We build service robots and sell them to hotels through regional dealers.
Night staff lose hours carrying small orders upstairs, so hotels ask us for a delivery robot that takes food and toiletries from reception to the room and rides the lift alone.

1. It carries 10 kg in one closed, locked bay, which takes a carton 200 mm wide, 200 mm high and 220 mm deep.
2. Guests may stand or sit in a wheelchair. The bay floor lies at least 400 mm above the ground and the robot is no taller than 950 mm. A screen tells the guest what to do.
3. It travels at 1 m/s and works ten hours on a charge, at an average draw of 50 W.
4. It passes 700 mm doorways, turns round inside a 600 mm circle in a lift, crosses 15 mm sills driving forward, and climbs 5 degree ramps fully loaded.
5. It stops short of a stair edge from full speed on polished stone (grip 0.3), and feels a touch from any side.
6. It has a stop button on the outside. Stopped or without power on a ramp, it must not run away.
7. As the bay shuts, it presses on a trapped hand with no more than 40 N.
8. A 330 ml drink spilled in the bay stays out of the electronics.
9. It charges on our existing dock: two sprung pins on the centreline, 95 and 135 mm above the floor, 29.4 V and 5 A. It may arrive 20 mm off to either side.
10. Empty, it weighs no more than 50 kg, so two people can load it into a van.
11. A dealer changes the battery on site with hand tools, leaving the upper body in place.
12. We need 2,000 a year, at a middle price, with a finish fit for a lobby.
13. We assemble by hand on benches and have no metal welding.

The designer's answer:

**What the brief fixes**

Loaded, the robot weighs 55 kg (45 kg empty), or 540 N. A 5 degree ramp asks 540 × sin 5° = 47 N. The lift circle, the stair edge and the sill decide the running gear. The carton and the seated guest decide the height of the bay.

**Turning in a lift and keeping grip**

1. *Two driven wheels on the centre line, four casters at the corners.* The bumper measures 450 × 496 mm, and its farthest corner lies 263 mm from the centre, so it sweeps 526 mm. With the axle 100 mm further back, the front would reach 348 mm and sweep about 700 mm, too much for the lift.

2. *Sprung drive wheels.* When the front casters stand on a 15 mm sill, the middle of the robot rises about 8 mm. Rigid wheels would hang in the air. Each wheel therefore sits on an arm that swings 8 degrees each way, about 12 mm at the axle.
   - The spring gives 277 N at 40 mm from the pivot, and the axle is at 83 mm: 277 × 40/83 = 133 N. The wheel's own weight brings the tyre to about 160 N.
   - Both tyres take 320 N of the empty 441 N. The casters keep about 120 N, so the springs can't be much stronger.
   - The pivot is only 36 mm above the floor, so a newton of traction changes tyre load by just 36/83 = 0.43 N.

3. *Hub motors.* Only about 83 mm lies between tyre and battery tray, too little for a geared motor in line with the wheel unless the heavy pack moves up.
   - The ramp needs 47/2 × 0.0825 = 1.9 N m a wheel, against 5 N m rated and 13 N m peak. 116 rpm on a 165 mm tyre gives 1 m/s.
   - Two 6002 bearings straddle the tyre's centre.
   - With half the loaded weight on one wheel, the hollow 15 mm C45 axle bends 270 N × 43 mm at its clamp, about 45 MPa.

**Seeing the floor, legs and stairs**

4. *A scanner slot between base and body.* A lidar on top would look over luggage and feet. In a 30 mm slot about 240 mm up it sees nearly 270 degrees. The body stands on a neck set 55 mm behind the centre, so the front bay risers overhang the neck posts by 58 mm. Even with half the full weight on them, the 4 mm deck sees on average 270 × 58 / 632 mm³ = 25 MPa beside its cable hole and post screws.

5. *Drop sensors in the slot* meet the floor about 500 mm ahead of the casters. At grip 0.3 the tyres brake with 0.3 × 320/(1 + 0.3 × 0.43) = 85 N, so the stop takes 55/(2 × 85) = 0.32 m. A depth camera under the brow covers the floor from 0.5 m.

6. *A floating bumper ring* presses five sprung switches. It slides 4 mm each way and swings on a rear guide screw.

**A door that needs no room**

7. *A curved leaf that turns aside round the bay.* A hinged door would sweep about 250 mm into the guest's space, and a drawer would put 10 kg out in front of the casters. The leaf, of 175 mm radius, turns 98 degrees between liner and shell on rollers in two acetal tracks.
   - A 36-tooth pinion drives a sector of a 360-tooth gear. At 60 rpm the door opens in 2.7 s.
   - The worm gearmotor locks the door. The current limit of 5 N m gives 5/0.175 = 29 N at the leaf.

8. *The bay stands on the electronics.* Its floor plate is 463 mm up, within reach of a seated guest, and the battery stays low between the wheels. The liner is a pan with a sill. A tray under the door slot and a gutter round the lid drain through hoses to the floor.

**Power, wiring and stopping**

9. The dock's 29.4 V suits seven lithium cells in series: 25.9 V × 20 Ah = 518 Wh, and 518/50 = 10.4 h.

10. The stop button drops the drive relay, and the shorted motor windings then brake the wheels. Motor leads leave through the hollow axles with a slack loop at each arm. The main harness climbs the side of the liner that the leaf never sweeps.

**Making it at 2,000 a year**

- Frame: laser-cut plates on sawn aluminium profile, all screwed, since there is no welding. The chassis is 6 mm steel to hold M6 threads.
- Arms and forks: 3 mm S355, cut, bent and reamed in line.
- Covers and liner: injection moulded ABS and PC-ABS. The volume carries the moulds, which also give bosses, seats and grilles. Walls need draft, and side openings need slides.
- Hubs and end plates: die cast, with bearing and magnet seats turned in one chucking.
- Seals and mats: die cut.
- Bought: motor kits, bearings, casters, battery, lidar, camera, screen, computers, gearmotor, switches and fasteners.

**Assembly and service**

1. Build the hub motors. A mandrel leads each hub on against the pull of the magnets.
2. Fit bumper, switches, casters and suspension to the chassis from below.
3. Add the battery, then the shelf with its boards and lidar, then the base shell.
4. Add the deck with computer, speaker and door drive.
5. Build the bay and door on a bench, set them on the risers, and slide in drip tray and liner.
6. Fit the cap with its lid, lower the body shell, plug in the battery and close the rear cover.

To change the battery, take out two cover screws, unplug the dock lead and the pack, and take out two strap screws. The pack lifts and draws out rearward.

**Check against the brief**

1. Payload: met, the deck's 25 MPa is about a tenth of S235's yield. Carton: met. It passes the rounded lower corners about 10 mm above the sill, with 220 mm of height left there, and across its width the liner is 2 × √(161² − 100²) = 252 mm deep. Lock: the force that the door's acetal teeth hold has to be worked out.
2. Heights: met. Bay floor 463 mm, top 846 mm. Screen: 7 inch, but only 5 degrees off level in the lid; whether a seated guest can read it is to be tested, and if not it must tilt more.
3. Speed: met, 1 m/s. Ten hours: missed as the pack ages. A new pack, charged full and run right down, has only 4% to spare, and ageing and the voltage lost in the charging diodes will eat that margin. To last ten hours at 80% of its first capacity, a pack needs 500/(0.8 × 25.9) = 24 Ah when new, plus the diode loss and what the brakes under 6 draw, so a larger one must go in; its room has to be worked out.
4. Doorway: met, with 125 mm each side. Turning: met as drawn, 526 mm swept; with casters and bumper 36 mm further out at both ends it comes to about 580 mm, and to more once they also stand wider, so the lift circle is to be checked again. Ramp: met on torque. Sill: to be tested; I estimate 17 mm forward but only 6 to 9 mm backward, so it must take sills forward. Lift ride: the radio link is to be tested with the hotel's lift.
5. Stair edge: met on paper if it reacts within 0.18 s, as it brakes in 0.32 m of 0.5 m. With the casters further out and 60 kg loaded, 0.35 m of about 0.46 m leaves 0.11 s; the delay has to be measured. Touch from any side: to be tested, above all at the flanks near the rear guide.
6. Stop button: met, though at 141 mm a bystander must stoop and a seated guest can't reach it; a second one must go near the top. Running away: not met. There is no friction brake, and I expect a creep of about 0.1 m/s on such a ramp. Each drive wheel needs a spring-applied brake that holds well over 1.9 N m without power; its room and draw have to be worked out.
7. Door force: met for a steady push, 29 N at the current limit. The first blow, while the motor runs down, is to be tested.
8. Spill: met on the level, where the pan holds about half a litre below the sill. Nose down on a 5 degree ramp it keeps only about 50 ml, and the rest runs over the sill into the drip tray and its hose: their flow has to be worked out, then tested.
9. Dock: met for height and side error, with contacts 60 mm wide. They lie about 5 and 9 mm behind the bumper's rear edge, so the reach of the dock's pins is to be tested.
10. Mass: met as drawn, 45 kg. Larger pack, brakes and longer, wider base must share the 5 kg left: to be checked.
11. Battery change: met.
12. Volume and finish: the processes suit them. Price: not costed.
13. No metal welding: met.

Still open:
- The bumper stands only 5 mm proud, so it protects at creeping speed; above that the sensors must stop the robot, which has to be tested on legs and feet.
- The lidar is blind astern, so the robot backs up only onto its dock, slowly; how slowly is to be tested.
- About 20 N at the top, (441 − 320) × 132/840, lifts the rear casters and makes the robot nod. Empty, its own braking at grip 0.3 does too if the centre of mass lies above (441 − 283) × 132/85 = 245 mm: to be worked out.
- The service lid has no lock, so anyone can reach the power and release buttons under it; it needs one.

I don't accept that it tips at about 70 N: a leaning guest or child can push that hard, and stability tests commonly ask a fifth of the weight, 88 N. The casters must stand further out, to touch the floor at least 88 × 840/441 = 168 mm from the centre instead of 132, and wider too, as it tips sideways at about (441 × 139 + 160 × 31)/840 = 79 N; base, bumper, lift circle and the drop sensors' lead have to be worked out again, and the robot push-tested from every side.

The model below has none of these changes yet, and can't be released without them.

design.py (build123d, millimetres) builds the pieces and their assembly, and ends with product, the parts list, where each made piece names the folder of its shop programs. Its other words: bodies: what moves as one, the first standing still; joins: how the copies of a body hold; joints: a tree, each at 0 in the pose drawn; stops: copies that meet at the end of a range; couples: gears, screws, belts and cables; followers: pushed along until they touch; rolls: how it runs on the floor; springs: their two ends; order: each copy with the way it comes from, and how far; show: about six seconds of the product at work; along: threaded on before the wire is fixed; carries: the load of its use; yearly: how many are made in a year; spec: the ratings, loads, sizes and flows of such a product; drives: what moves each axis; tools: tool points with their payload; harnesses: wires and cables with their ends, holds and runs, cut to length. Part 1 of 4:

FILE: design.py
"""Hotel delivery robot: two sprung hub motors, four casters, a locked bay behind a turning door, a lid with a screen. The front is -y."""
import functools
import math

from build123d import *


# ---- Skin. A row is (z, half width, half length, y of its middle, rise of z along y)
PLAN_FULLNESS, CAP_FULLNESS, LID_FULLNESS = 2.8, 2.4, 2.5
WALL, BODY_WALL = 3, 3.8
INSIDE_R, ROOT_R = 1.2, 0.6  # the mouldings' inside corners: between walls, and at ribs, bosses and rebates
SHUT_OFF = 3  # the lean of edges at which a mould's halves meet
TOP_TILT = 5
SLOPE = math.tan(math.radians(TOP_TILT))
CHASSIS_Z, BASE_Z, BASE_CREASE, BASE_TOP, PAN_Z, BODY_Z, SHOULDER_Z, BODY_TOP = 80, 82, 222, 238, 268, 286, 750, 825.5
BASE_ROWS = [(BASE_Z, 220, 243), (BASE_CREASE, 212, 230), (BASE_CREASE + 4, 210.5, 228.5), (BASE_TOP, 201, 219)]
BASE_ROOM = [(BASE_Z - 1, 217, 240), (BASE_CREASE + 1, 208.9, 226.9), (BASE_TOP - WALL, 199.5, 217.5)]
BUMPER_LIP, BUMPER_SKIRT, BUMPER_FLANGE, BUMPER_Z = (225, 248), (215, 238), (197, 219), 32
BUMPER_TOP, BUMPER_SEAT, BUMPER_TRAVEL, BUMPER_SWING, FLANGE_FULLNESS = CHASSIS_Z - 0.5, CHASSIS_Z - 4, 4, 0.66, 3.1
FACING_T, FACING_WIDTH, LIP_Z = 2.5, 8, BUMPER_SEAT - 5
SEAM, SEAM_GAP, LAP = Plane(Pos(0, 134, CHASSIS_Z) * Rot(SHUT_OFF - 90, 0, 0)), 0.4, 6  # between base shell and rear cover
PAN_ROWS = [(PAN_Z, 197, 225), (BODY_Z - 5, 204, 232), (BODY_Z, 205, 233)]
BODY_FOOT, BODY_CHEST = (BODY_Z, 205, 233, 0, 0), (SHOULDER_Z, 190.5, 196.5, -8, 0)
SHOULDER_ROWS = [(775, 189.5, 194.3, -8.6, 0.03), (795, 187, 191.3, -10, 0.06), (810, 182, 186.5, -12, 0.078), (820, 175.5, 180.5, -14.5, 0.085), (BODY_TOP, 169, 174, -17, SLOPE)]
LEDGE = 7
RIM_SLOT, RIM_GATE, GATE_NOTCH = 1.6, (6, 2), (12, 0.8)
# The black rim on the shoulder: angle from +x toward the rear, then crest, width and drop from the white edge
RIM_ROWS = [(90, 13, 30, 4), (75, 12.5, 29.5, 4), (60, 12, 28, 4), (45, 11, 25.5, 4), (30, 9.5, 22.5, 4), (15, 8, 18.5, 4), (0, 7, 16, 4), (-12, 7, 15.5, 4), (-22, 7, 15.5, 4.4),
            (-29, 7.5, 15.5, 5), (-34.5, 8.5, 15.5, 9), (-39.5, 6.5, 13.5, 14)]
CHEEK_EDGE = [(133.2, -127, 795), (132.5, -128.7, 789), (131.7, -130, 780)]
PANEL_Z, PANEL_HALF, PANEL_FLARE, PANEL_CORNER, PANEL_LAP = 448, 139, 0.021, 45, 4  # the shell's opening, and the surround's lip over its edge
DOORWAY_Z, DOORWAY_HALF, DOORWAY_FLARE, DOORWAY_CORNER = 470, 119, 0.04, 62
LEAF_R, LEAF_GAP = 175, 1.5
JAMB_STATIONS = (765, 730, 680, 620, 560, 520, 503)
SILL_KEY, LIP_LAND = (4, 3), 0.8
BRUSH_BACK, BRUSH_PILE, BRUSH_LENGTH, BRUSH_T = 10, 13, 230, 1.5
WINDOW_Z, WINDOW_SIZE, WINDOW_T, WINDOW_LAND, WINDOW_BEARINGS = 722, (34, 38, 6), 1.5, 3, (-12.5, 0, 12.5)
GRILLE_Z, GRILLE_ROWS, GRILLE_COLUMNS, GRILLE_PITCH, GRILLE_D = 322, 4, 32, (8.5, 7), 2.6
STOP_Z, SONAR_Z, SONAR_X, SONAR_D, BEZEL_D, DISH_DEPTH = 141, 190, 15.5, 18, 45, 7
CONTACT_Z, CONTACT_SIZE, CONTACT_STUDS = (95, 135), (60, 14), [(-15, 0), (15, 0)]
NECK_SIZE, NECK_Y, NECK_R, NECK_FOOT, UPSTAND, NECK_SEAL = (240, 190), 55, 14, BASE_TOP + 0.4, 5, (2, 4)
LIDAR_Y, LIDAR_HEIGHT = -155, 70
ARC_Z, ARC_HALF, CAP_Z, CAP_TOP, TRAY_Z = 780, 140, 788, 818, 794
ARC_WEB, ARC_BACK, ARC_END_Y = 2, 8, -101  # the arc is a channel, open below; its back wall carries the LED strip
CAP_ROWS = [(CAP_Z, 168, 162, -13, 0), (800, 166, 158.5, -11.5, 0.03), (811, 163.5, 154.5, -8.5, 0.066), (CAP_TOP, 161, 150.5, -5.5, SLOPE)]
LID_HEIGHT, LID_GAP, LID_OPENS = 15, 1.5, 95
LID_ROWS = [(0, 149, 132, -13), (9, 146, 126.5, -14), (13.5, 143, 121.5, -15), (LID_HEIGHT, 140, 118, -15)]
SCOOP_WIDTH, SCOOP_Y, SCOOP_Z = 64, -165, TRAY_Z + WALL + 1
SCREEN_Y, SCREEN_LIT, GLASS_SIZE, GLASS_T = -33, (155, 84), (192, 108), 1.1
HUMP_Y, HUMP_HALF, HUMP_FLARE, HUMP_TOP, HUMP_Z = (158, 203), 49, 12, 829, 792
HUMP_SCREWS, HUMP_SEAT = [(-30, 168), (30, 168)], 822

# ---- Frame
CHASSIS_T, DECK_T, DISC_T, DISC_R = 6, 4, 5, 169
POST, POST_LENGTH, RISER_LENGTH, UPRIGHT_LENGTH, SPACER_LENGTH = 20, 99, 166, 286, 40
CHASSIS_TOP = CHASSIS_Z + CHASSIS_T
SHELF_Z = CHASSIS_TOP + POST_LENGTH
SHELF_TOP = SHELF_Z + DECK_T
DECK_Z = SHELF_TOP + POST_LENGTH
DECK_TOP = DECK_Z + DECK_T
FLOOR_Z = DECK_TOP + RISER_LENGTH
FLOOR_TOP = FLOOR_Z + DISC_T
ROOF_Z = FLOOR_TOP + UPRIGHT_LENGTH
ROOF_TOP = ROOF_Z + DISC_T


def corners(x, y, at=(0, 0)):
    return [(at[0] + i * x, at[1] + j * y) for j in (-1, 1) for i in (-1, 1)]


def pair(x, y):
    return [(-x, y), (x, y)]


def bearing(radius, angle):
    """A place in plan, by its angle from straight ahead toward +x."""
    return (radius * math.sin(math.radians(angle)), -radius * math.cos(math.radians(angle)))


BASE_POSTS, NECK_POSTS, RISERS, UPRIGHTS = corners(163, 112), corners(100, 75, (0, NECK_Y)), corners(78, 78), corners(146, 50)
BASE_SCREWS, BASE_SEAT, LINER_SCREWS = pair(130, -166) + pair(170, 85), SHELF_TOP + SPACER_LENGTH, corners(112, 58)
ACCESS_D = 9
PAN_SCREWS = corners(180, 60) + pair(70, -180)
BUMPER_GUIDE, BUMPER_HANGERS, HANGER_HOLE = (0, 214), pair(45, -214) + corners(184, 106), 15
BUMPER_SCREWS = [BUMPER_GUIDE, *BUMPER_HANGERS]
CAP_SCREWS = pair(85, -85) + pair(105, 40)
SHELL_SCREWS, SHELL_PAD, VENT_Z = [(0, -38), (0, 38)], BODY_WALL + 1, 345
HINGE_X, HINGE_Y, HINGE_Z = 36, 100, 3.5
LID_BOSSES = pair(112, -60) + pair(112, 40) + [(0, -112)]
LEAF_BOSSES = [(s * HINGE_X + d, HINGE_Y - 22) for s in (-1, 1) for d in (-7, 7)]
BUTTONS, SERVICE_PORT, LID_CABLE_HOLE, LID_PADS = pair(45, -68), (0, -68), (0, 62), pair(45, -112)
GUTTER, COAMING, DRAIN, DOWNPIPES, DRAIN_HOLE, SPIGOT = 11, 6, (-142, 26), [(-100, 102), (-100, 84)], 11, 12

CUT, KEEP = Mode.SUBTRACT, Mode.INTERSECT
UP = (Align.CENTER, Align.CENTER, Align.MIN)
LID_PLACE = Pos(0, 0, CAP_TOP + 0.5) * Rot(TOP_TILT, 0, 0)
HINGE_AT = (LID_PLACE * Pos(0, HINGE_Y, HINGE_Z)).position
HINGE_SCREWS = [(s * HINGE_X + d, HINGE_AT.Y - 14) for s in (-1, 1) for d in (-7, 7)]


# ---- Features that the pieces share; each works on the part being built
def rod(d, z0, z1, at=((0, 0),), mode=Mode.ADD):
    with Locations(*[(x, y, z0) for x, y in at]):
        Cylinder(d / 2, z1 - z0, align=UP, mode=mode)


def bore(d, z0, z1, at=((0, 0),)):
    rod(d, z0, z1, at, CUT)


def peg(d0, d1, z0, z1, at=((0, 0),), mode=Mode.ADD):
    with Locations(*[(x, y, z0) for x, y in at]):
        Cone(d0 / 2, d1 / 2, z1 - z0, align=UP, mode=mode)


def slab(width, length, z0, z1, at=((0, 0),), mode=Mode.ADD):
    with Locations(*[(x, y, z0) for x, y in at]):
        Box(width, length, z1 - z0, align=UP, mode=mode)


def tablet(width, length, radius, z0, z1, at=((0, 0),), mode=Mode.ADD, taper=0):
    with BuildSketch(Plane.XY.offset(z0)) as plan:
        with Locations(*at):
            RectangleRounded(width, length, radius)
    extrude(plan.sketch, z1 - z0, taper=taper, mode=mode)


def turned(profile, angle=360, start=0, mode=Mode.ADD):
    """Revolves (radius, z) corners about z, from the angle start."""
    with BuildSketch(Plane.XZ.rotated((0, 0, start))) as section:
        Polygon(*profile, align=None)
    revolve(section.sketch, Axis.Z, angle, mode=mode)


def curved(profile, first, last, mode=Mode.ADD):
    """The same between two bearings."""
    turned(profile, last - first, first - 90, mode)


def level(shape, z):
    """The edges that lie at that height."""
    return shape.edges().filter_by(lambda edge: all(abs((edge @ t).Z - z) < 0.001 for t in (0, 0.3, 0.7)))


def ring_point(row, fullness, angle):
    z, a, b, middle, slope = (*row, 0, 0)[:5]
    c, s = math.cos(angle), math.sin(angle)
    r = (abs(c) ** fullness + abs(s) ** fullness) ** (-1 / fullness)
    return Vector(a * r * c, middle + b * r * s, z + slope * (middle + b * r * s))


def front_point(row, fullness, x):
    z, a, b, middle, slope = (*row, 0, 0)[:5]
    y = middle - b * (1 - abs(x / a) ** fullness) ** (1 / fullness)
    return Vector(x, y, z + slope * y)


def ring(row, fullness, count=32):
    return Wire([Edge.make_spline([ring_point(row, fullness, k * math.tau / count) for k in range(count)], periodic=True, parameters=list(range(count + 1)))])


def skin(rows, fullness=PLAN_FULLNESS, ruled=True):
    return Solid.make_loft([ring(row, fullness) for row in rows], ruled)


def inset(row, by, up=0):
    return (row[0] + up, row[1] - by, row[2] - by, *row[3:])


def between(low, high, z):
    return tuple(a + (b - a) * (z - low[0]) / (high[0] - low[0]) for a, b in zip(low, high))


def blend(before, corner, after, radius):
    """Rows on the arc that rounds the middle one of three."""
    legs = [Vector(row[1] - corner[1], row[0] - corner[0]) for row in (before, after)]
    half, rows = math.radians(legs[0].get_angle(legs[1]) / 2), []
    for t in (0, 0.25, 0.5, 0.75, 1):
        reach = radius / math.tan(half) / (1 - 2 * t * (1 - t) * (1 - math.sin(half)))
        p, q = reach * (1 - t) ** 2 / legs[0].length, reach * t ** 2 / legs[1].length
        rows.append(tuple(c + (a - c) * p + (b - c) * q for a, c, b in zip(before, corner, after)))
    return rows


def contour(rows, radii, fullness=PLAN_FULLNESS):
    """A skin whose rows may step and turn back, rounded at those that radii names by their number."""
    ends = [inset(rows[0], 10), *rows, inset(rows[-1], 10)]
    runs = [[ring(row, fullness) for row in (blend(*ends[k:k + 3], radii[k]) if k in radii else [rows[k]])] for k in range(len(rows))]
    faces = [Face(runs[0][0]), Face(runs[-1][-1]), *[Shell.make_loft(run).face() for run in runs if run[1:]]]
    for a, b, (*_, first), (second, *_) in zip(rows, rows[1:], runs, runs[1:]):
        faces.append(Shell.make_loft([first, second], True).face() if a[0] != b[0] else Face(first, [second]) if a[1] > b[1] else Face(second, [first]))
    return Solid(Shell(faces)).fix()


def facing(row, angle):
    """The place on a ring at that angle from +x, its y pointing out."""
    a, b = (ring_point(row, PLAN_FULLNESS, math.radians(angle + by)) for by in (-0.1, 0.1))
    return Location(Plane((a + b) / 2, x_dir=a - b, z_dir=(0, 0, 1)))


def on_wall(low, high, z, rear=False):
    """The place on a shell's middle line at that height, its z pointing out and its y up the wall."""
    reach = lambda row: row[2] + (*row, 0)[3] * (1 if rear else -1)
    lean = math.degrees(math.atan2(reach(low) - reach(high), high[0] - low[0]))
    return Rot(0, 0, 180 * rear) * Pos(0, -reach(between(low, high, z)), z) * Rot(90 - lean, 0, 0)


STOP_PLACE, SONAR_PLACE = (on_wall(*BASE_ROWS[:2], z) for z in (STOP_Z, SONAR_Z))
CONTACT_PLACES = [on_wall(*BASE_ROWS[:2], z, True) for z in CONTACT_Z]
VENT_PLACE = on_wall(BODY_FOOT, BODY_CHEST, VENT_Z, True)

CHASSIS_SIZE, DECK_SIZE = (424, 470, 180), (388, 444, 160)
SHELF_EDGE = [(40, -187), (40, -125), (108, -125), (120, -175), (141, -175), (180, -120), (180, 125), (116, 146)]
TRUNK_HOLE, SHELF_HOLES, GROMMET_D, DECK_HOLE, DECK_HOLE_SIZE = (-150, 0), pair(82, 8), 22, (0, -5), (140, 70)

# ---- Running gear. A wheel's z is its axle, outward
TRACK, WHEEL_R, TYRE_HALF, TYRE_CELLS = 340, 82.5, 20, 40
DRUM_R, DRUM_DRAFT, HUB_BORE_R, FLANGE_R, FLANGE_Z, PLATE_T = 66, 0.7, 62, 76, -26, 4
HUB_SCREWS = [bearing(71, 30 + 60 * k) for k in range(6)]
BEARING_D, BEARING_OD, BEARING_W, BEARING_Z = 15, 32, 9, (-27, 7)  # 6002-2RS C3
BEARING_SEAT, JOURNAL, SHANK = (BEARING_OD - 0.02) / 2, (BEARING_D - 0.01) / 2, (BEARING_D - 0.06) / 2  # N7 for the ring that turns, g6 for the one that stands
STACK, STATOR_R, STATOR_SEAT, STATOR_SLOTS, AIR_GAP = (-7, 13), 55, 18, 27, 0.5
AXLE_END, AXLE_COLLAR, COLLAR_END, AXLE_BORE, AXLE_BORE_END, AXLE_FLAT, FLAT_END = -75, 20, -3, 9, -7, 6.5, -43
WIRE_SLOT_Z, WIRE_SLOT, MANDREL_HOLE = -10.5, (13, 8), (6, 8)
HALL_PLACE = Pos(0, 38, -10.5) * Rot(0, 180, 0)
HALL_R, HALL_ANGLES = STATOR_R - 0.9, [k * 3 * 360 / STATOR_SLOTS for k in (-1, 0, 1)]  # three slots are 120 electrical degrees
HALL_SENSORS = [Rot(0, 0, angle) * Pos(0, HALL_R, STACK[0] + 1) for angle in HALL_ANGLES]
ENCODER_RING = (91, 83, 12.1)
# The pivot lies low, so that a newton of traction changes the tyre's load by only 36 / 83 = 0.43 N
ARM_X, ARM_WIDTH, ARM_T, ARM_TOP, ARM_TAIL, ARM_SWING = 103, 56, 3, 50, 25, 8
PIVOT_Y, PIVOT_Z, PIVOT_D, PIVOT_PLAY, PIVOT_EDGE, BUSH_D = -83, 36, 10, 0.05, 11, 12
FORK_WIDTH, FORK_LENGTH = ARM_WIDTH + 2 * (1.5 + ARM_T), 36
FORK_Y = FORK_LENGTH / 2 - PIVOT_EDGE
PIN_HALF, CLIP_Z, CLIP_GROOVE = FORK_WIDTH / 2 + 4, FORK_WIDTH / 2 + 0.2, (8, 1.05)
CLAMP_LENGTH, CLAMP_HALF, CLAMP_OFFSET = 32, 22, 8
CLAMP_X, CLAMP_SCREWS, FORK_SCREWS = ARM_X + CLAMP_OFFSET, corners(CLAMP_OFFSET, 15), corners(19, 9, (0, FORK_Y))
SPRING_Y, GUIDE_LENGTH = -43, 45
SPRING_FITTED = CHASSIS_Z - ARM_TOP
SPRING_OD, SPRING_WIRE, SPRING_COILS, SPRING_FREE = 27, 3.2, 4, 44  # 160 N on each tyre: three quarters of the empty weight is driven
BUMP_STOP, BUMP_BORE = (17, 24), 7.9  # polyurethane of 95 Shore A, which keeps the saddle off the chassis on a sill
DROOP_PAD, RUBBER_BORE = (20, 3), 7.7
CASTERS, CASTER_SCREWS, CASTER_R, CASTER_TRAIL, CASTER_PLATE_T = corners(118, 148), corners(23, 23), 31.5, 16, 4
SENSOR_DEPTH, SENSOR_SOCKET, PLUNGER_OUT, PLUNGER_TRAVEL = 11, 7, 21, 5
BUMP_SWITCHES = [facing(inset((CHASSIS_Z, *BUMPER_SKIRT), 3.9), angle) * Rot(0, 0, 180) * Pos(0, PLUNGER_OUT + SENSOR_DEPTH / 2) for angle in (-145, -90, -35, 68, 112)]
PLUNGER_PLACE = Pos(0, -SENSOR_DEPTH / 2, -13) * Rot(90, 0, 0)
RETURN_OD, RETURN_WIRE, RETURN_COILS, RETURN_FREE = 12, 1.2, 5, 26
# The front drop sensors look out of the scanner slot and meet the floor 500 ahead of the casters and 30 outside the tyres; laden, at a grip of 0.3, the robot stops in 325
DROP_DIP, DROP_DEPTH = 30, 24.5
REAR_DROP_Y = 150  # the rear one looks out under the bumper's skirt
DROP_SENSORS = [*[Pos(s * 100, -192, DECK_Z) * Rot(0, 0, s * 15) for s in (-1, 1)], Pos(0, REAR_DROP_Y, CHASSIS_Z) * Rot(0, 0, 180)]
SENSOR_SCREWS = pair(13, 0)
BATTERY, STRAP_T, STRAP_SCREWS = (130, 220, 72), 1.5, corners(18, 128)
STRAP_WIDTH, STRAP_RISE, PAD_T = 56, BATTERY[2] + 2, 3

# ---- Bay and door. Angles are bearings
LEAF_BACK, LEAF_HALF, LEAF_BEVEL, DOOR_TRAVEL = LEAF_R - WALL, 52, (1, 9), 98
TRACK_R, TRACK_HEIGHT, TRACK_WALL, ROLLER_D, ROLLER_PLAY, ROLLER_AT = 161, 13, 2.5, 12, 0.3, 40
BUFFER_AT = DOOR_TRAVEL / 2 + ROLLER_AT + math.degrees((ROLLER_D + ROLLER_PLAY / 2) / TRACK_R)
TRACK_LUGS, LUG_R, LUG_T = (-88, -44, 0, 44, 88), 146, 3.6
CARRIER_T, CARRIER_HALF, CARRIER_R, FLAG_R = 3, 49, (150, 171), 127
CARRIER_Z = (FLOOR_Z - TRACK_HEIGHT - 1.4 - CARRIER_T, ROOF_TOP + TRACK_HEIGHT + 0.1)
CARRIER_SCREWS = [bearing(TRACK_R, a) for a in (-45, -16, 16, 45)]
ROLLERS = [bearing(TRACK_R, a) for a in (-ROLLER_AT, ROLLER_AT)]
LEAF_Z = CARRIER_Z[0] - WALL
MODULE, PINION_TEETH, SECTOR_TEETH, SECTOR_HALF, GEAR_WIDTH, BACKLASH, SHAFT_D, SHAFT_FLAT = 1, 36, 360, 54, 8, 0.2, 6, 2.5
MOTOR_Z, MOTOR_SCREWS, MOTOR_FOOT_SCREWS = 420, corners(16.5, 9, (-7.5, 0)), [(-28, 48), (13, 48)]
MOTOR_PLACE = Rot(0, 0, DOOR_TRAVEL / 2) * Pos(0, -MODULE * (PINION_TEETH + SECTOR_TEETH) / 2, MOTOR_Z)
END_SWITCHES, END_SWITCH_SCREWS = [Rot(0, 0, a) * Pos(0, -120, FLOOR_Z) for a in (0, DOOR_TRAVEL)], pair(10, 0)
PINION_TOP = LEAF_Z - 0.3 - MOTOR_Z
LINER_R, LINER_HALF, LINER_WALL, LINER_DRAFT, LINER_SILL, LINER_BOSS, MAT_T = 163.5, 130, 2.5, 1, 12.5, 15, 3
MOUTH_HALF, SPRUE_HOLE = 116, 12
THRESHOLD_R, THRESHOLD_HALF, SILL_BRUSH_HALF = LEAF_BACK - 1, 40, 46
TROUGH_R, TROUGH_HALF, TROUGH_WALL, TROUGH_DEPTHS, TROUGH_STEP, HANGER_LENGTH = (163, 186), 47, 1.6, (24, 12, 3.8), 90, 30
TROUGH_Z, TROUGH_EARS, EAR_R, TROUGH_DRAIN = FLOOR_Z - HANGER_LENGTH, (-28, 20), 118, bearing(174.5, -44)
CAMERA_SIZE, CAMERA_DIP, CAMERA_EYES, CAMERA_SCREWS, CAMERA_SOCKET, LAMP = (90, 18, 20), 25, [(k * 35, 0) for k in (-1, 0, 1)], pair(22.5, 0), (37, 0), (-55, 70)
CAMERA_PLACE = Pos(0, -139, 738.5) * Rot(0, 0, 180) * Rot(90 - CAMERA_DIP, 0, 0)  # its back; it sees from 4 degrees above level to the floor 0.5 m ahead
CAMERA_DROP = (ROOF_Z - CAMERA_PLACE.position.Z) / math.cos(math.radians(CAMERA_DIP))
MOUNT_PLACE, MOUNT_T, MOUNT_SCREWS = Pos((CAMERA_PLACE * Pos(0, CAMERA_DROP)).position) * Rot(180, 0, 0), 2, pair(8, -26)
EYE_D, EYE_SEAL, WIPER_T, CAMERA_SLOT = 11, (2, 1.4), 1.5, (-CAMERA_SOCKET[0], -108)
POD_R, POD_HALF, POD_REAR, POD_WALL, POD_KEEL, POD_RAKE, POD_SCREWS = LEAF_BACK - WIPER_T - 0.1, 56, -82, 2, (-153, 718.5), 15, pair(22, -118) + [(0, -93)]
CELLS, CELL_Z, VISOR_HALF, VISOR_DIP, POD_PILOT = [(-52, -20), (-17, 17), (20, 52)], (708.5, 738), 55, 48, 9
BRACKET_T, BRACKET_SCREWS, FAN_SCREWS, FAN_T, GUARD_T, BACKING_T = 4, pair(20, -32), corners(25, 25), 10, 2, 3
REAR_LEAN = math.degrees(math.asin(Plane(VENT_PLACE).z_dir.Z))
VENT_RISE = (VENT_Z - DECK_TOP) / math.cos(math.radians(REAR_LEAN)) - SHELL_PAD * math.tan(math.radians(REAR_LEAN))
BRACKET_Y = (VENT_PLACE * Pos(0, -VENT_RISE, -SHELL_PAD)).position.Y
BRACKET_PLACES = [Pos(0, BRACKET_Y, DECK_TOP), Rot(0, 0, 180) * Pos(0, BRACKET_Y - 1, DECK_TOP)]
BRACKET_FACE = Rot(90 + REAR_LEAN, 0, 0) * Pos(0, VENT_RISE, BRACKET_T)
COVER_LEAN, COVER_RISE, COVER_FOOT_SCREWS = 5, 40, [(0, -24), (0, -37)]
COVER_BRACKETS = [facing(inset(between(*BASE_ROOM[:2], CHASSIS_TOP), 0.2), 90 + by) for by in (34, -34)]
FOOT_BRACKETS = [facing(inset(between(BODY_FOOT, BODY_CHEST, DECK_TOP), BODY_WALL + 0.2), 90 + by) for by in (32, -32)]
COVER_SCREW, FOOT_SCREW = (Rot(0, 0, 180) * Rot(90 - COVER_LEAN, 0, 0) * Pos(0, COVER_RISE, wall + 0.45) for wall in (WALL, BODY_WALL))
STAY_LEAN, STAY_DROP, STAY_FOOT_SCREWS = 5.4, 26, [(0, -38), (0, -51)]
STAYS = [facing(inset(between(BODY_FOOT, BODY_CHEST, ROOF_TOP + BRACKET_T), BODY_WALL + 0.15), 90 + by) * Rot(0, 180, 0) for by in (19, -19)]
STAY_SCREW = Rot(0, 0, 180) * Rot(90 + STAY_LEAN, 0, 0) * Pos(0, STAY_DROP, BODY_WALL + 0.28)

# ---- Boards and computers: (width, length, place of the underside)
BOARD_T, STANDOFF = 1.6, 10
BOARDS = {
    "power": (130, 100, [Pos(0, 68, SHELF_Z + STANDOFF)]),
    "control": (140, 76, [Pos(0, -70, SHELF_Z + STANDOFF)]),
    "driver": (158, 66, [Rot(0, 0, turn) * Pos(0, -146, SHELF_Z + STANDOFF) for turn in (-90, 90)]),
    "door": (110, 70, [Pos(0, -85, DECK_Z + STANDOFF)]),
    "head": (84, 64, [Pos(-58, -8, ROOF_Z + STANDOFF)]),
}
HALL_SIZE, HALL_SCREWS = (84, -11, 59), pair(21, -6.5)  # width, inner edge, and outer radius about the axle
COMPUTER, COMPUTER_SCREWS = (0, 135), corners(60, 35)
SCREEN_COMPUTER, SCREEN_COMPUTER_SCREWS = (50, -8), corners(40, 26)
LIDAR_SCREWS = corners(22, 22)


def board_holes(name):
    return corners(BOARDS[name][0] / 2 - 5, BOARDS[name][1] / 2 - 5)


def spots(places, points):
    """Where the points of placed pieces lie in plan."""
    return [tuple((place * Pos(*point)).position)[:2] for place in places for point in points]


def board_spots(*names):
    return [spot for name in names for spot in spots(BOARDS[name][2], board_holes(name))]


TRACK_SCREWS = [bearing(LUG_R, DOOR_TRAVEL / 2 + a) for a in TRACK_LUGS]
TROUGH_SCREWS = [bearing(EAR_R, a) for a in TROUGH_EARS]
ARC_SCREWS = [tuple(front_point(inset(CAP_ROWS[0], ARC_BACK + 7), CAP_FULLNESS, x))[:2] for x in (-105, -52, 52, 105)]
STRIP_LEAD = front_point(inset(CAP_ROWS[0], ARC_BACK, -5), CAP_FULLNESS, 0)
RIM_PINS = [ring_point(inset(SHOULDER_ROWS[-1], 3.3), PLAN_FULLNESS, math.radians(angle)) for angle in (15, 90, 165)]
BODY_SCREWS = [place * FOOT_SCREW for place in FOOT_BRACKETS] + [place * STAY_SCREW for place in STAYS]


# ---- Skin
def neck_outline(grow, z0, z1, **words):
    tablet(NECK_SIZE[0] + 2 * grow, NECK_SIZE[1] + 2 * grow, NECK_R + grow, z0, z1, [(0, NECK_Y)], **words)


def base_skin():
    with BuildPart() as base:
        add(skin(BASE_ROWS))
        neck_outline(2.9, BASE_TOP, BASE_TOP + UPSTAND, taper=1.5)  # an upstand laps the neck and its seal
        fillet(level(base.part, BASE_TOP).sort_by(SortBy.LENGTH)[:-1], INSIDE_R)
    add(base.part)


def neck_opening():
    neck_outline(0.7, BASE_TOP - 7, BASE_TOP + UPSTAND + 1, mode=CUT, taper=-1)
    neck_outline(0.7, BASE_TOP + UPSTAND - 1, BASE_TOP + UPSTAND + 1, mode=CUT, taper=-35)


def lap(depth, foot, start, end):
    """Bounds the tongue under the rear cover, depth inside the wall"""
    block = skin([inset(row, depth, up) for row, up in zip(BASE_ROOM, (foot, -depth / 3, -depth))])
    return block.split(SEAM.offset(start)).split(SEAM.offset(end), Keep.BOTTOM)


@functools.cache
def base_outside():
    with BuildPart() as stop_seat:
        bore_d = BEZEL_D - 2.4
        rod(bore_d, -6, 0)
        rod(BEZEL_D + 0.4, -1.2, 3)
    with BuildPart() as sonar_seat:
        rod(SONAR_D - 0.3, -6, 0, pair(SONAR_X, 0))
        tablet(2 * SONAR_X + 27, 27, 13, -1, 3)
    with BuildPart() as outside:
        base_skin()
        split(bisect_by=SEAM, keep=Keep.BOTTOM)
        add(lap(0.3, 1, -1, LAP))
        fillet(outside.edges(Select.NEW), ROOT_R)
        add([stop_seat.part.moved(STOP_PLACE), sonar_seat.part.moved(SONAR_PLACE)], mode=CUT)
        neck_opening()
        bore(60, BASE_TOP - 5, BASE_TOP + 1, [(0, LIDAR_Y)])
        peg(10, 10.5, BASE_SEAT + WALL, BASE_TOP + 1, BASE_SCREWS, CUT)
        bore(4.5, BASE_SEAT - 1, BASE_SEAT + 4, BASE_SCREWS)
    return outside.part


@functools.cache
def base_room():
    with BuildPart() as room:
        add(skin(BASE_ROOM))
        split(bisect_by=SEAM.offset(-WALL), keep=Keep.BOTTOM)
        roof, rear = (room.faces().sort_by(axis)[-1].edges() for axis in (Axis.Z, Axis.Y))
        fillet(roof + rear.sort_by(Axis.Z)[1:-1], INSIDE_R)
        add(lap(2.3, 0, -WALL - 1, LAP + 5))
        peg(15, 15.5, BASE_SEAT, BASE_TOP, BASE_SCREWS, CUT)
    return room.part


def make_base_shell():
    """With the rear cover off and its four screws out, it lifts 25 in the slot, clear of the lidar, and draws off forward."""
    with BuildPart() as shell:
        add(base_outside())
        add(base_room(), mode=CUT)
    return shell.part


def rear_moulding():
    with BuildPart() as contact_seat:
        tablet(CONTACT_SIZE[0] + 0.6, CONTACT_SIZE[1] + 0.6, 3, -1, 3)
    with BuildPart() as cover:
        base_skin()
        add(contour(BASE_ROOM, {2: INSIDE_R}), mode=CUT)
        split(bisect_by=SEAM.offset(SEAM_GAP))
        add([contact_seat.part.moved(place) for place in CONTACT_PLACES], mode=CUT)
        neck_opening()
    return cover.part


def make_rear_cover():
    moulding = rear_moulding()
    with BuildPart() as cover:  # over battery, its plug and the fuses
        add(moulding)
        with Locations(*[place * COVER_SCREW for place in COVER_BRACKETS]):
            Cylinder(2.5, 4 * WALL, mode=CUT)
        with Locations(*[place * Pos(stud) for place in CONTACT_PLACES for stud in CONTACT_STUDS]):
            Cylinder(2.25, 4 * WALL, mode=CUT)
    return cover.part


def lip_skin(past):
    """The ring's lip, under the facing."""
    return skin([inset((LIP_Z - past, *BUMPER_LIP), FACING_T), inset((BUMPER_TOP + past, *BUMPER_LIP), FACING_T + 0.2)])


def make_bumper():
    """A rigid ring that floats between five springs: it slides both ways and swings on the guide screw at the rear, and hangs loose on the other six."""
    under = BUMPER_SEAT
    lip = [inset((z, *BUMPER_LIP), FACING_T + by) for z, by in ((BUMPER_TOP, 0.2), (LIP_Z, 0), (LIP_Z, 2.5), (under, 3))]
    skirt = [inset((z, *BUMPER_SKIRT), by) for z, by in ((under, 0.3), (BUMPER_Z, 0.8), (BUMPER_Z, 3.2), (under, 4))]
    with BuildPart() as bumper:
        add(contour(lip + skirt, dict.fromkeys((3, 4, 7), INSIDE_R)))
        add(skin([(under - 1, *BUMPER_FLANGE), (CHASSIS_Z, *BUMPER_FLANGE)], FLANGE_FULLNESS), mode=CUT)
        rod(HANGER_HOLE + 8, under, BUMPER_TOP, BUMPER_SCREWS)
        tablet(5.6, 5 + 2 * BUMPER_TRAVEL, 2.5, under - 1, CHASSIS_Z, [BUMPER_GUIDE], CUT)
        bore(HANGER_HOLE, under - 1, CHASSIS_Z, BUMPER_HANGERS)
    return bumper.part


def make_bumper_facing():
    top = LIP_Z + FACING_WIDTH
    with BuildPart() as strip:  # soft, round the ring's lip; its ends butt at the rear
        add(skin([inset((z, *BUMPER_LIP), by) for z, by in ((LIP_Z, 0), (top - 1.5, 0.15), (top, 1.4))]))
        add(lip_skin(0.2), mode=CUT)
    return strip.part


def make_stop_bezel():
    r, floor = BEZEL_D / 2, -DISH_DEPTH
    with BuildPart() as bezel:  # 22.3 hole of IEC 60947-5-1
        turned([(11.15, floor - 2), (r - 1.6, floor - 2), (r - 1.3, -1.2), (r, -1.2), (r - 0.1, 0.2), (r - 0.8, 0.7), (r - 2.4, 0.7), (r - 3.6, floor), (11.15, floor)])
        fillet(level(bezel.part, floor).sort_by(SortBy.RADIUS)[-1], INSIDE_R)
        fillet(level(bezel.part, floor - 2).sort_by(SortBy.RADIUS)[-1], INSIDE_R + 2)
        fillet(level(bezel.part, -1.2).sort_by(SortBy.RADIUS)[0], ROOT_R / 3)
    return bezel.part


def gate_notch():
    width, depth = GATE_NOTCH
    with BuildPart() as notch:  # in the rear of the slot liner's edge, under the body shell's gate
        tablet(width, 16, 1, BODY_Z - depth, BODY_Z + 1, [(0, BODY_FOOT[2])], taper=-20)
    return notch.part


def make_slot_liner():
    lip, notch = inset(PAN_ROWS[-1], BODY_WALL + 0.3), gate_notch()
    with BuildPart() as ribs:  # they centre the body shell
        add(skin([inset(PAN_ROWS[0], 0.5, 2), inset(lip, 0, -7), inset(lip, 0.2, 2), inset(lip, 1, 6)]))
        add(skin([inset(PAN_ROWS[0], 1.2, 1), inset(PAN_ROWS[0], 0.6, 26)]), mode=CUT)
        with BuildSketch(Plane.XY.offset(PAN_Z)):
            with PolarLocations(225, 12, 15):
                Rectangle(80, 2.4)
        extrude(amount=30, taper=0.7, mode=KEEP)
    with BuildPart() as liner:
        add(skin(PAN_ROWS))
        add(contour([inset(PAN_ROWS[0], 1.8, WALL), inset(PAN_ROWS[1], WALL, 0.8), inset(PAN_ROWS[2], 2.8, 1)], {0: WALL / 2}), mode=CUT)
        add(ribs.part)
        neck_outline(0, PAN_Z, NECK_FOOT, taper=1)
        neck_outline(-2.5, PAN_Z + WALL, BASE_TOP, mode=CUT, taper=1)
        for z, radius in ((PAN_Z, INSIDE_R), (PAN_Z + WALL, INSIDE_R + 2.5)):
            fillet(level(liner.part, z).filter_by(lambda edge: (edge @ 0.5 - Vector(0, NECK_Y, z)).length < 155), radius)
        add(notch, mode=CUT)
        peg(8, 7.4, PAN_Z + WALL, DECK_Z, PAN_SCREWS)
        bore(2.8, PAN_Z + 5, DECK_Z, PAN_SCREWS)
        with BuildSketch(*[Plane(place).offset(PAN_Z - DECK_Z) for place in DROP_SENSORS[:2]]):
            RectangleRounded(20, SENSOR_DEPTH + 2, 1)
        extrude(amount=WALL, mode=CUT)
    return liner.part


def make_neck_seal():
    t, width = NECK_SEAL
    with BuildPart() as seal:  # round the neck's foot; the upstand squeezes it by 30%
        neck_outline(t - 0.44, NECK_FOOT, NECK_FOOT + width)
        neck_outline(-0.44, NECK_FOOT, NECK_FOOT + width, mode=CUT)
    return seal.part


@functools.cache
def body_skin(wall=0.0):
    rows = [between(BODY_FOOT, BODY_CHEST, BODY_Z - bool(wall)), BODY_CHEST, *SHOULDER_ROWS]
    near = [(rows[max(k - 1, 0)], rows[min(k + 1, len(rows) - 1)]) for k in range(len(rows))]
    leans = [math.atan2(a[1] - b[1], b[0] - a[0]) for a, b in near[:-1]] + [math.radians(75)]
    rows = [inset(row, wall * math.cos(t), -wall * math.sin(t)) for row, t in zip(rows, leans)]
    return skin(rows[:2]).fuse(skin(rows[1:], ruled=False)).solid()


def panel_half(z):
    return PANEL_HALF + PANEL_FLARE * (z - PANEL_Z)


@functools.cache
def body_outside():
    across, up = GRILLE_PITCH
    grille = [((i - (GRILLE_COLUMNS - 1 - j % 2) / 2) * across, GRILLE_Z + j * up) for j in range(GRILLE_ROWS) for i in range(GRILLE_COLUMNS - j % 2)]
    with BuildPart() as outside:
        add(body_skin())
        add(skin([inset(SHOULDER_ROWS[-1], LEDGE + 0.2, -6), inset(SHOULDER_ROWS[-1], LEDGE - 0.1, 3)]), mode=CUT)
        peg(7, 8.5, HUMP_SEAT, 845, HUMP_SCREWS, CUT)
        bore(3.2, HUMP_SEAT - 4, HUMP_SEAT + 1, HUMP_SCREWS)
        x, y, z = RIM_PINS[1]  # the top rim's middle pin stands in a hole, the outer two in slots that point at it
        peg(2.7, 3.1, z - 5, z + 1, [(x, y)], CUT)
        for pin in RIM_PINS[::2]:
            with BuildSketch(Plane(pin).offset(1).reverse()):
                SlotCenterToCenter(RIM_SLOT, 3.1, rotation=-math.degrees(math.atan2(y - pin.Y, x - pin.X)))
            extrude(amount=6, taper=2, mode=CUT)
        with BuildSketch(Plane.XZ.offset(100)) as panel:
            Polygon((-PANEL_HALF, PANEL_Z), (PANEL_HALF, PANEL_Z), (panel_half(850), 850), (-panel_half(850), 850), align=None)
            fillet(panel.vertices().group_by(Axis.Y)[0], PANEL_CORNER)
            with Locations((0, PANEL_Z)):
                Rectangle(SILL_KEY[0] + 0.4, 2 * SILL_KEY[1])
        extrude(amount=150, mode=CUT)
        with BuildSketch(Plane.XZ.offset(180)):
            with Locations(*grille):
                Circle(GRILLE_D / 2)
        extrude(amount=70, mode=CUT)
        with BuildSketch(Plane.XZ.offset(-210)):  # fan slots and screw holes
            with Locations((0, VENT_Z)):
                with GridLocations(0, 7, 1, 7):
                    SlotOverall(52, 3.5)
                with Locations(*[(x, y * 0.995 - 0.2) for x, y in SHELL_SCREWS]):
                    Circle(2.5)
        extrude(amount=-40, mode=CUT)
    return outside.part


@functools.cache
def body_room():
    with BuildPart() as pads:  # flat seats for the wall bracket
        with BuildSketch(Plane.YZ):
            with Locations(*[(y, -SHELL_PAD) for _, y in SHELL_SCREWS]):
                Polygon((-6, 0), (5, 0), (20, 1.2), (20, 2), (-6, 2), align=None)
        extrude(amount=7, both=True)
    with BuildPart() as room:
        add(body_skin(BODY_WALL))
        add(pads.part.moved(VENT_PLACE), mode=CUT)
        peg(11, 12, HUMP_SEAT - WALL, 845, HUMP_SCREWS, CUT)
    return room.part


def make_body_shell():
    with BuildPart() as shell:
        add(body_outside())
        add(body_room(), mode=CUT)
        with Locations(*BODY_SCREWS):  # into the deck's brackets and the top plate's stays, 400 apart in height
            Cylinder(2.5, 4 * BODY_WALL, mode=CUT)
    return shell.part


def surround_sections():
    """Sections of the black frame, from the rear middle over the right shoulder and down to the sill.
    Each is: outer edge, three points of the face, inner edge, and five points of the back. Round the doorway a spigot enters the shell, and a lip with a blunt edge lies on it."""
    top, sections = SHOULDER_ROWS[-1], []
    for angle, crest, width, drop in RIM_ROWS:
        glue = min(0.3 * drop - 1.05, 0.7)
        steps = [(0, 1.3), (1.3, 2.4), (3, 3.2), (crest, 3.4), (width, -drop), (width - 3.3, -drop - 2.6), (crest + 1.8 - drop / 3, glue), *[(1.4 * k / 3, 1.3 + (glue - 1.3) * k / 3) for k in (3, 2, 1)]]
        sections.append([ring_point(inset(top, by, up), PLAN_FULLNESS, math.radians(angle)) for by, up in steps])
    clear, left, ahead = inset(CAP_ROWS[0], -1.5), Vector(-1, 0, 0), Vector(0, -1, 0)
    on_shell = lambda x, z: front_point(between(BODY_FOOT, BODY_CHEST, z), PLAN_FULLNESS, x)

    def web(edge, out, inward, inner, thick):
        return [edge + inward * 5.2 + out * 0.8, inner, inner + thick, edge + inward * 2.9 - out * 3.6, edge + inward * 0.25 - out * 3.6]

    def lapped(edge, inward, inner, thick, lap=PANEL_LAP):
        over = lambda by, proud: on_shell(edge.X + inward.X * by, edge.Z + inward.Z * by) + ahead * proud
        heel = over(0.4 - lap, 0.25)
        return [heel + (ahead + left * 0.7 * inward.X) * LIP_LAND, over(1.7 - lap, 1.9), over(1, 2), *web(edge, ahead, inward, inner, thick), over(0.15, 0.25), heel]

    def doorway(x, z):
        """Sill and corners follow the leaf. The jambs ease off it toward the top, where they must pass the cap; their brushes close that gap."""
        at_leaf, at_cap = -math.sqrt((LEAF_R + LEAF_GAP) ** 2 - x * x), front_point(clear, CAP_FULLNESS, x).Y
        return Vector(x, at_leaf + (at_cap - at_leaf) * max(z - sill, 0) / (JAMB_STATIONS[0] - sill), z)

    for row, rise, gap, proud, inner in zip(SHOULDER_ROWS[-2:0:-1], (55, 35, 14), (0.7, 0.6, 0.2), (-0.3, -0.1, 0.5), CHEEK_EDGE):
        edge, out = front_point(row, PLAN_FULLNESS, panel_half(row[0] - 150 * row[4]) - gap), ahead.rotate(Axis.X, -rise)
        face = [edge + left * by + out * up for by, up in ((0.1, proud), (1, 0.8 + proud / 2), (2, 1.5))]
        sections.append([*face, *web(edge, out, left, Vector(inner), left * -WALL), *[edge + left * by + out * (proud - down) for by, down in ((0.2, 0.6), (0.17, 0.3))]])
    low, sill = PANEL_Z + PANEL_CORNER, DOORWAY_Z + DOORWAY_CORNER
    jamb = lambda z: DOORWAY_HALF + DOORWAY_FLARE * (z - DOORWAY_Z)
    for z in JAMB_STATIONS:
        inner_z = sill + (z - low) * (JAMB_STATIONS[0] - sill) / (JAMB_STATIONS[0] - low)
        sections.append(lapped(on_shell(panel_half(z), z), left, doorway(jamb(inner_z), inner_z), left * -WALL, min(PANEL_LAP, (CAP_Z - z) / 16)))
    for angle in range(0, 91, 15):
        c, s = math.cos(math.radians(angle)), math.sin(math.radians(angle))
        edge = on_shell(panel_half(low) - PANEL_CORNER * (1 - c), low - PANEL_CORNER * s)
        inner = doorway(jamb(sill) - DOORWAY_CORNER * (1 - c), sill - DOORWAY_CORNER * s)
        sections.append(lapped(edge, Vector(-c, 0, s), inner, Vector(c, 0, -s) * (WALL + 0.5 * s)))
    for share in (0.88, 0.68, 0.36, 0):
        edge, inner = on_shell(share * (panel_half(low) - PANEL_CORNER), PANEL_Z), doorway(share * (jamb(sill) - DOORWAY_CORNER), DOORWAY_Z)
        sections.append(lapped(edge, Vector(0, 0, 1), inner, Vector(0, 0, -WALL - 0.5)))
    return sections + [[Vector(-p.X, p.Y, p.Z) for p in s] for s in sections[-2:0:-1]]


def rails(sections, tangents=None):
    """A curve through each point of the sections; closed, unless the tangents at its ends are given."""
    run = [0.0]
    for a, b in zip(sections, sections[1:] + ([] if tangents else sections[:1])):
        run.append(run[-1] + (a[0] - b[0]).length)
    return [Edge.make_spline(list(points), tangents, periodic=not tangents, parameters=run) for points in zip(*sections)]


def hoop(curves):
    ends = [] if curves[0].is_closed else [Face(Wire.make_polygon([curve @ k for curve in curves])) for k in (0, 1)]
    return Solid(Shell([Face.make_surface_from_curves(a, b) for a, b in zip(curves, curves[1:] + curves[:1])] + ends)).fix()


RIM_JOINT = SHOULDER_ROWS[-1][3]  # surround and top rim part here, as one gate can't fill both
RIM_TANGENTS = [(0, 1, SLOPE), (0, -1, -SLOPE)]


def sill_key():
    width, depth = SILL_KEY
    with BuildPart() as key:  # behind the lip; it centres the sill in a notch of the shell, and takes the gate
        slab(width, 4, PANEL_Z - depth + 0.1, PANEL_Z + 1, [(0, front_point(between(BODY_FOOT, BODY_CHEST, PANEL_Z), PLAN_FULLNESS, 0).Y + 1)])
    return key.part


def make_surround():
    key = sill_key()
    with BuildPart() as surround:
        add(hoop(rails(surround_sections())))
        split(bisect_by=Plane.XZ.offset(0.05 - RIM_JOINT))
        add(key)
    return surround.part


def rim_sections():
    """The rear part of the frame; the corner under its crest is rounded."""
    sections, count, rim = surround_sections(), sum(row[0] > 0 for row in RIM_ROWS), []
    for section in sections[-count:] + sections[:count + 1]:
        slope, corner, seat = section[5:8]
        a, b = (corner + (p - corner).normalized() * INSIDE_R for p in (slope, seat))
        rim.append([*section[:6], a, (a + corner * 2 + b) / 4, b, seat])
    return rim


def rim_pins():
    with BuildPart() as pins:  # they place the rim on the shell's ledge
        for x, y, z in RIM_PINS:
            peg(2.3, 2.7, z - 3, z + 1, [(x, y)])
    return pins.part


def rim_gate():
    (width, height), (_, y, z) = RIM_GATE, surround_sections()[0][0]
    with BuildPart() as pad:  # on the rear edge, hidden by the hump and clear of it; it takes the gate
        slab(width, 3, z - 0.5, z - 0.5 + height, [(0, y - 1.3)])
    return pad.part


def make_top_rim():
    pins, pad = rim_pins(), rim_gate()
    with BuildPart() as rim:
        add(hoop(rails(rim_sections(), RIM_TANGENTS)))
        add([pins, pad])
    return rim.part


def brush_place(side):
    """On the back of a jamb, a pile's length from the leaf: y toward the leaf, z off the jamb."""
    first = len(RIM_ROWS) + len(CHEEK_EDGE)
    (high, heel), *_, (low, _) = ([Vector(side * p.X, p.Y, p.Z) for p in s[5:7]] for s in surround_sections()[first:first + len(JAMB_STATIONS)])
    low += (heel - high).normalized() * (BRUSH_PILE - 5.5)
    along = (low - high) * side
    return Location(Plane((high + low) / 2, x_dir=along, z_dir=along.cross(high - heel))) * Pos(0, 0, 0.1)


TRAY_ROWS = [(TRAY_Z + WALL, *inset(LID_ROWS[0], -LID_GAP)[1:]), (840, *inset(LID_ROWS[0], -LID_GAP - 1)[1:])]
PAD_TOP = (LID_PLACE * Pos(*LID_PADS[0], 0)).position.Z - 3.2


def finger_scoop(wall):
    """A hollow in the brow lets three fingertips under the lid's front edge; its floor lies above the gutter's."""
    with BuildPart() as scoop:
        tablet(SCOOP_WIDTH + 0.6 * wall, 70, 12, SCOOP_Z - wall, SCOOP_Z + 12, [(0, SCOOP_Y)], taper=-55)
    return scoop.part


@functools.cache
def cap_outside():
    floor = TRAY_ROWS[0]
    # The coaming runs round all holes of the tray; the gutter outside it lies under the lid's gap and drains to the floor
    coaming = [inset(floor, GUTTER + by, up) for by, up in ((2, 0), (1.7, COAMING), (0.2, COAMING), (0, 0))]
    mid_gutter = Plane.XZ.offset(-front_point(inset(floor, GUTTER / 2), LID_FULLNESS, 0).Y)
    with BuildPart() as outside:
        add(skin(CAP_ROWS, CAP_FULLNESS, ruled=False))
        add(contour(coaming + TRAY_ROWS, {0: ROOT_R, 3: ROOT_R, 4: INSIDE_R}, LID_FULLNESS), mode=CUT)  # service tray under the lid
        add(finger_scoop(0).split(mid_gutter), mode=CUT)  # it ends in the gutter, whose overflow it is
        peg(14, 13, TRAY_Z + 1, PAD_TOP, LID_PADS)
        for d, places in ((4.5, CAP_SCREWS), (3.4, HINGE_SCREWS), (16.2, BUTTONS + [SERVICE_PORT]), (24, [LID_CABLE_HOLE]), (4.2, [DRAIN])):
            bore(d, TRAY_Z - 2, TRAY_Z + WALL + 1, places)
    return outside.part

@functools.cache
def cap_room():
    with BuildPart() as room:
        add(skin([inset(CAP_ROWS[0], WALL, -1), *[inset(row, WALL, -drop) for row, drop in zip(CAP_ROWS[1:], (1.5, 2.5, WALL))]], CAP_FULLNESS, ruled=False))
        add(skin([inset(TRAY_ROWS[0], -2.2, -WALL), inset(TRAY_ROWS[1], -2.2)], LID_FULLNESS), mode=CUT)
        fillet(room.faces().filter_by(GeomType.PLANE).sort_by(Axis.Z)[-1].edges(), 0.8)  # as much as the narrow hollow under the brow takes
        add(finger_scoop(WALL), mode=CUT)
        peg(9, 8, TRAY_Z - 1, PAD_TOP - 2.5, LID_PADS)
        peg(6, 6.6, CAP_Z, CAP_TOP, ARC_SCREWS, CUT)
        peg(2.4, 2.2, CAP_Z, CAP_Z + 9, ARC_SCREWS)
    return room.part


def drain_spigot(at=DRAIN, z0=TRAY_Z - SPIGOT, z1=TRAY_Z):
    with BuildPart() as spigot:  # for a hose of 6 bore
        peg(6.1, 6.5, z0, z1, [at])
        peg(4.5, 4.2, z0, z1, [at], CUT)
    return spigot.part


def make_cap():
    spigot = drain_spigot()
    with BuildPart() as cap:
        add(cap_outside())
        add(cap_room(), mode=CUT)
        add(spigot)
    return cap.part


def arc_band(outer, inner, low, high, draft):
    """A ring between two insets from the cap's edge, from low to high above it; both faces lean by draft, to be narrower below."""
    top = CAP_ROWS[0]
    return skin([inset(top, outer + draft, low), inset(top, outer, high)], CAP_FULLNESS) - skin([inset(top, inner - draft, low - 1), inset(top, inner, high + 1)], CAP_FULLNESS)


def make_light_arc():
    height = CAP_Z - ARC_Z
    channel = [inset(CAP_ROWS[0], by, up) for by, up in ((ARC_BACK + 0.15, -height - 1), (ARC_BACK, -ARC_WEB), (3.2, -ARC_WEB), (3, -height - 2))]
    with BuildPart() as arc:
        add(arc_band(0, ARC_BACK + 2.5, -height, 0, 0.4))
        add(contour(channel, {1: ROOT_R, 2: INSIDE_R}, CAP_FULLNESS), mode=CUT)
        with BuildSketch(Plane.XZ):
            Polygon((-ARC_HALF, ARC_Z - 1), (ARC_HALF, ARC_Z - 1), (ARC_HALF + 0.4, CAP_Z + 1), (-ARC_HALF - 0.4, CAP_Z + 1), align=None)
        extrude(amount=200, mode=KEEP)
        split(bisect_by=Plane(Pos(0, ARC_END_Y, CAP_Z) * Rot(87, 0, 0)))  # blunts the back wall's ends
        peg(8, 7.6, ARC_Z - 1, CAP_Z - ARC_WEB, [(0, STRIP_LEAD.Y + 1)], CUT)  # for the strip's lead
        rod(12, CAP_Z - ARC_WEB, CAP_Z, ARC_SCREWS)
        bore(3.2, CAP_Z - ARC_WEB, CAP_Z, ARC_SCREWS)
    return arc.part


def make_lid():
    under = LID_HEIGHT - WALL
    with BuildPart() as lid:
        add(skin(LID_ROWS, LID_FULLNESS, ruled=False))
        add(contour([inset(LID_ROWS[0], 2.5, -1), inset(LID_ROWS[1], 2.4, -1.2), inset(LID_ROWS[3], -0.3, -WALL)], {2: WALL / 2}, LID_FULLNESS), mode=CUT)
        tablet(GLASS_SIZE[0] + 1.4, GLASS_SIZE[1] + 1.4, 3.7, LID_HEIGHT - GLASS_T, LID_HEIGHT + 1, [(0, SCREEN_Y)], CUT)
        fillet(level(lid.part, LID_HEIGHT - GLASS_T), ROOT_R)
        tablet(SCREEN_LIT[0] + 0.6, SCREEN_LIT[1] + 0.6, 1, under - 1, LID_HEIGHT, [(0, SCREEN_Y)], CUT)
        tablet(1.9, 38, 0.8, under, HINGE_Z + 1, [(x, y - 1) for x, y in LEAF_BOSSES], taper=1)  # ribs over the hinge leaves
        fillet(lid.edges(Select.LAST).group_by(Axis.Z)[-1], ROOT_R)
        for foot, places in ((1.5, LID_BOSSES + LID_PADS), (HINGE_Z + 1, LEAF_BOSSES)):  # those over the pads bear a hand on the shut lid
            peg(6, 6.4, foot, under, places)
            bore(2.3, foot, under + 0.8, places)
    return lid.part


def hump_block(wall):
    with BuildPart() as block:
        for z, flare, grow in ((HUMP_Z - bool(wall), HUMP_FLARE, 2), (855, 0, -0.75)):  # its sides spread toward the shoulder
            with BuildSketch(Plane.XY.offset(z)):
                with Locations((0, sum(HUMP_Y) / 2)):
                    RectangleRounded(2 * (HUMP_HALF + flare - wall), HUMP_Y[1] - HUMP_Y[0] + 2 * (grow - wall), 12 + grow - 2 - wall)
        loft(ruled=True)
        split(bisect_by=Plane(Pos(0, 0, HUMP_TOP - wall) * Rot(TOP_TILT, 0, 0)), keep=Keep.BOTTOM)
        fillet(block.faces().sort_by(Axis.Z)[-1].edges(), 3.5 - wall)
    return block.part


def make_hump():
    outer, room = hump_block(0), hump_block(2.5)
    roof = HUMP_TOP + SLOPE * HUMP_SCREWS[0][1]
    with BuildPart() as hump:
        add(outer)
        add(room, mode=CUT)
        add(body_skin(), mode=CUT)
        peg(6, 6.8, HUMP_SEAT, roof - 2, HUMP_SCREWS)
        bore(2.3, HUMP_SEAT, HUMP_SEAT + 9, HUMP_SCREWS)
    return hump.part


def make_lid_cover():
    with BuildPart() as cover:
        tablet(286, 252, 118, 0, 1.5, [(0, LID_ROWS[0][3])])
        tablet(108, 80, 5, 0, 1.5, [(0, HINGE_Y + 8)], CUT)
        slab(300, 40, 0, 1.5, [(0, HINGE_Y + 12)], CUT)
        bore(3.2, 0, 1.5, LID_BOSSES)
    return cover.part


def make_charge_contact():
    with BuildPart() as contact:
        tablet(*CONTACT_SIZE, 3, 0, 2)
        bore(4, 0, 2, CONTACT_STUDS)
    return contact.part


# ---- Frame. Holes of 3, 4, 5 and 6 in plates are tapped
def make_chassis():
    t = CHASSIS_T
    with BuildPart() as plate:
        with BuildSketch():
            RectangleRounded(*CHASSIS_SIZE)
            with BuildSketch(mode=CUT) as wells:
                with Locations(*pair(TRACK / 2 - 4.5, 0)):
                    Rectangle(59, 2 * WHEEL_R + 21)
                with Locations(*pair(CLAMP_X, 1.5)):
                    Rectangle(82, 63)
                fillet(wells.vertices(), 4)
        extrude(amount=t)
        bore(5.5, 0, t, BASE_POSTS)
        bore(DRAIN_HOLE, 0, t, DOWNPIPES)
        bore(15, 0, t, spots(BUMP_SWITCHES + DROP_SENSORS[2:], [(0, 0)]))
        bore(6, 0, t, spots([Pos(c) for c in CASTERS], CASTER_SCREWS) + spots([Pos(c) for c in pair(ARM_X, PIVOT_Y)], FORK_SCREWS) + pair(ARM_X, SPRING_Y))
        bore(4, 0, t, BUMPER_SCREWS + STRAP_SCREWS + spots(COVER_BRACKETS, COVER_FOOT_SCREWS))
        bore(3, 0, t, spots(BUMP_SWITCHES + DROP_SENSORS[2:], SENSOR_SCREWS))
    return plate.part


def make_shelf():
    t = DECK_T
    with BuildPart() as shelf:
        with BuildSketch() as plan:
            Polygon(*SHELF_EDGE, *[(-x, y) for x, y in SHELF_EDGE[::-1]], align=None)
            fillet(plan.vertices(), 5)
        extrude(amount=t)
        bore(GROMMET_D, 0, t, SHELF_HOLES)
        bore(DRAIN_HOLE, 0, t, DOWNPIPES)
        bore(5.5, 0, t, BASE_POSTS + NECK_POSTS)
        bore(4.2, 0, t, board_spots("power", "control", "driver"))
        bore(4, 0, t, BASE_SCREWS)
        bore(3.4, 0, t, spots([Pos(0, LIDAR_Y)], LIDAR_SCREWS))
    return shelf.part


def make_deck():
    t = DECK_T
    with BuildPart() as deck:
        tablet(*DECK_SIZE, 0, t)
        tablet(*DECK_HOLE_SIZE, 10, 0, t, [DECK_HOLE], CUT)
        bore(5.5, 0, t, NECK_POSTS + RISERS)
        bore(4.2, 0, t, board_spots("door"))
        bore(4, 0, t, spots([Pos(COMPUTER)], COMPUTER_SCREWS) + spots(BRACKET_PLACES, BRACKET_SCREWS) + spots([MOTOR_PLACE], MOTOR_FOOT_SCREWS) + spots(FOOT_BRACKETS, COVER_FOOT_SCREWS))
        bore(DRAIN_HOLE, 0, t, DOWNPIPES)
        bore(15, 0, t, spots(DROP_SENSORS[:2], [(0, 0)]))
        bore(3, 0, t, spots(DROP_SENSORS[:2], SENSOR_SCREWS))
        bore(3.9, 0, t, PAN_SCREWS)
    return deck.part


def bay_disc():
    rod(2 * DISC_R, 0, DISC_T)
    bore(GROMMET_D, 0, DISC_T, [TRUNK_HOLE])
    bore(DRAIN_HOLE, 0, DISC_T, [DRAIN])
    bore(5.5, 0, DISC_T, UPRIGHTS)
    bore(4, 0, DISC_T, TRACK_SCREWS)


def make_bay_floor():
    with BuildPart() as floor:
        bay_disc()
        peg(11.2, 5.5, 0, 2.85, UPRIGHTS, CUT)  # ISO 10642 M5
        bore(5.5, 0, DISC_T, RISERS)
        peg(5.5, 11.2, DISC_T - 2.85, DISC_T, RISERS, CUT)
        bore(SPRUE_HOLE, 0, DISC_T)  # clears the stub of the liner's sprue
        bore(4, 0, DISC_T, LINER_SCREWS + TROUGH_SCREWS)
        bore(3, 0, DISC_T, spots(END_SWITCHES, END_SWITCH_SCREWS))
    return floor.part


def make_top_plate():
    with BuildPart() as plate:
        bay_disc()
        peg(5.5, 11.2, DISC_T - 2.85, DISC_T, UPRIGHTS, CUT)  # ISO 10642 M5
        bore(17, 0, DISC_T, [LAMP])
        bore(ACCESS_D, 0, DISC_T, LINER_SCREWS)  # for the driver; plugged afterwards
        tablet(17, 42, 4, 0, DISC_T, [CAMERA_SLOT], CUT)
        bore(4.2, 0, DISC_T, board_spots("head"))
        bore(4, 0, DISC_T, CAP_SCREWS + spots(STAYS, STAY_FOOT_SCREWS))
        bore(3.4, 0, DISC_T, spots([MOUNT_PLACE], MOUNT_SCREWS) + POD_SCREWS)
        bore(3, 0, DISC_T, spots([Pos(SCREEN_COMPUTER)], SCREEN_COMPUTER_SCREWS))
    return plate.part


def post_outline():
    """20 x 20 profile with four 6 mm slots."""
    h = POST / 2
    side = [(h, -h + 1), (h, -3), (h - 1.8, -3), (h - 1.8, -5.2), (h - 3.4, -5.2), (4.4, -3)]
    side += [(x, -y) for x, y in side[::-1]]
    return [turn(x, y) for turn in (lambda x, y: (x, y), lambda x, y: (-y, x), lambda x, y: (-x, -y), lambda x, y: (y, -x)) for x, y in side]


POST_PORT, POST_THREAD = 4.2, 14
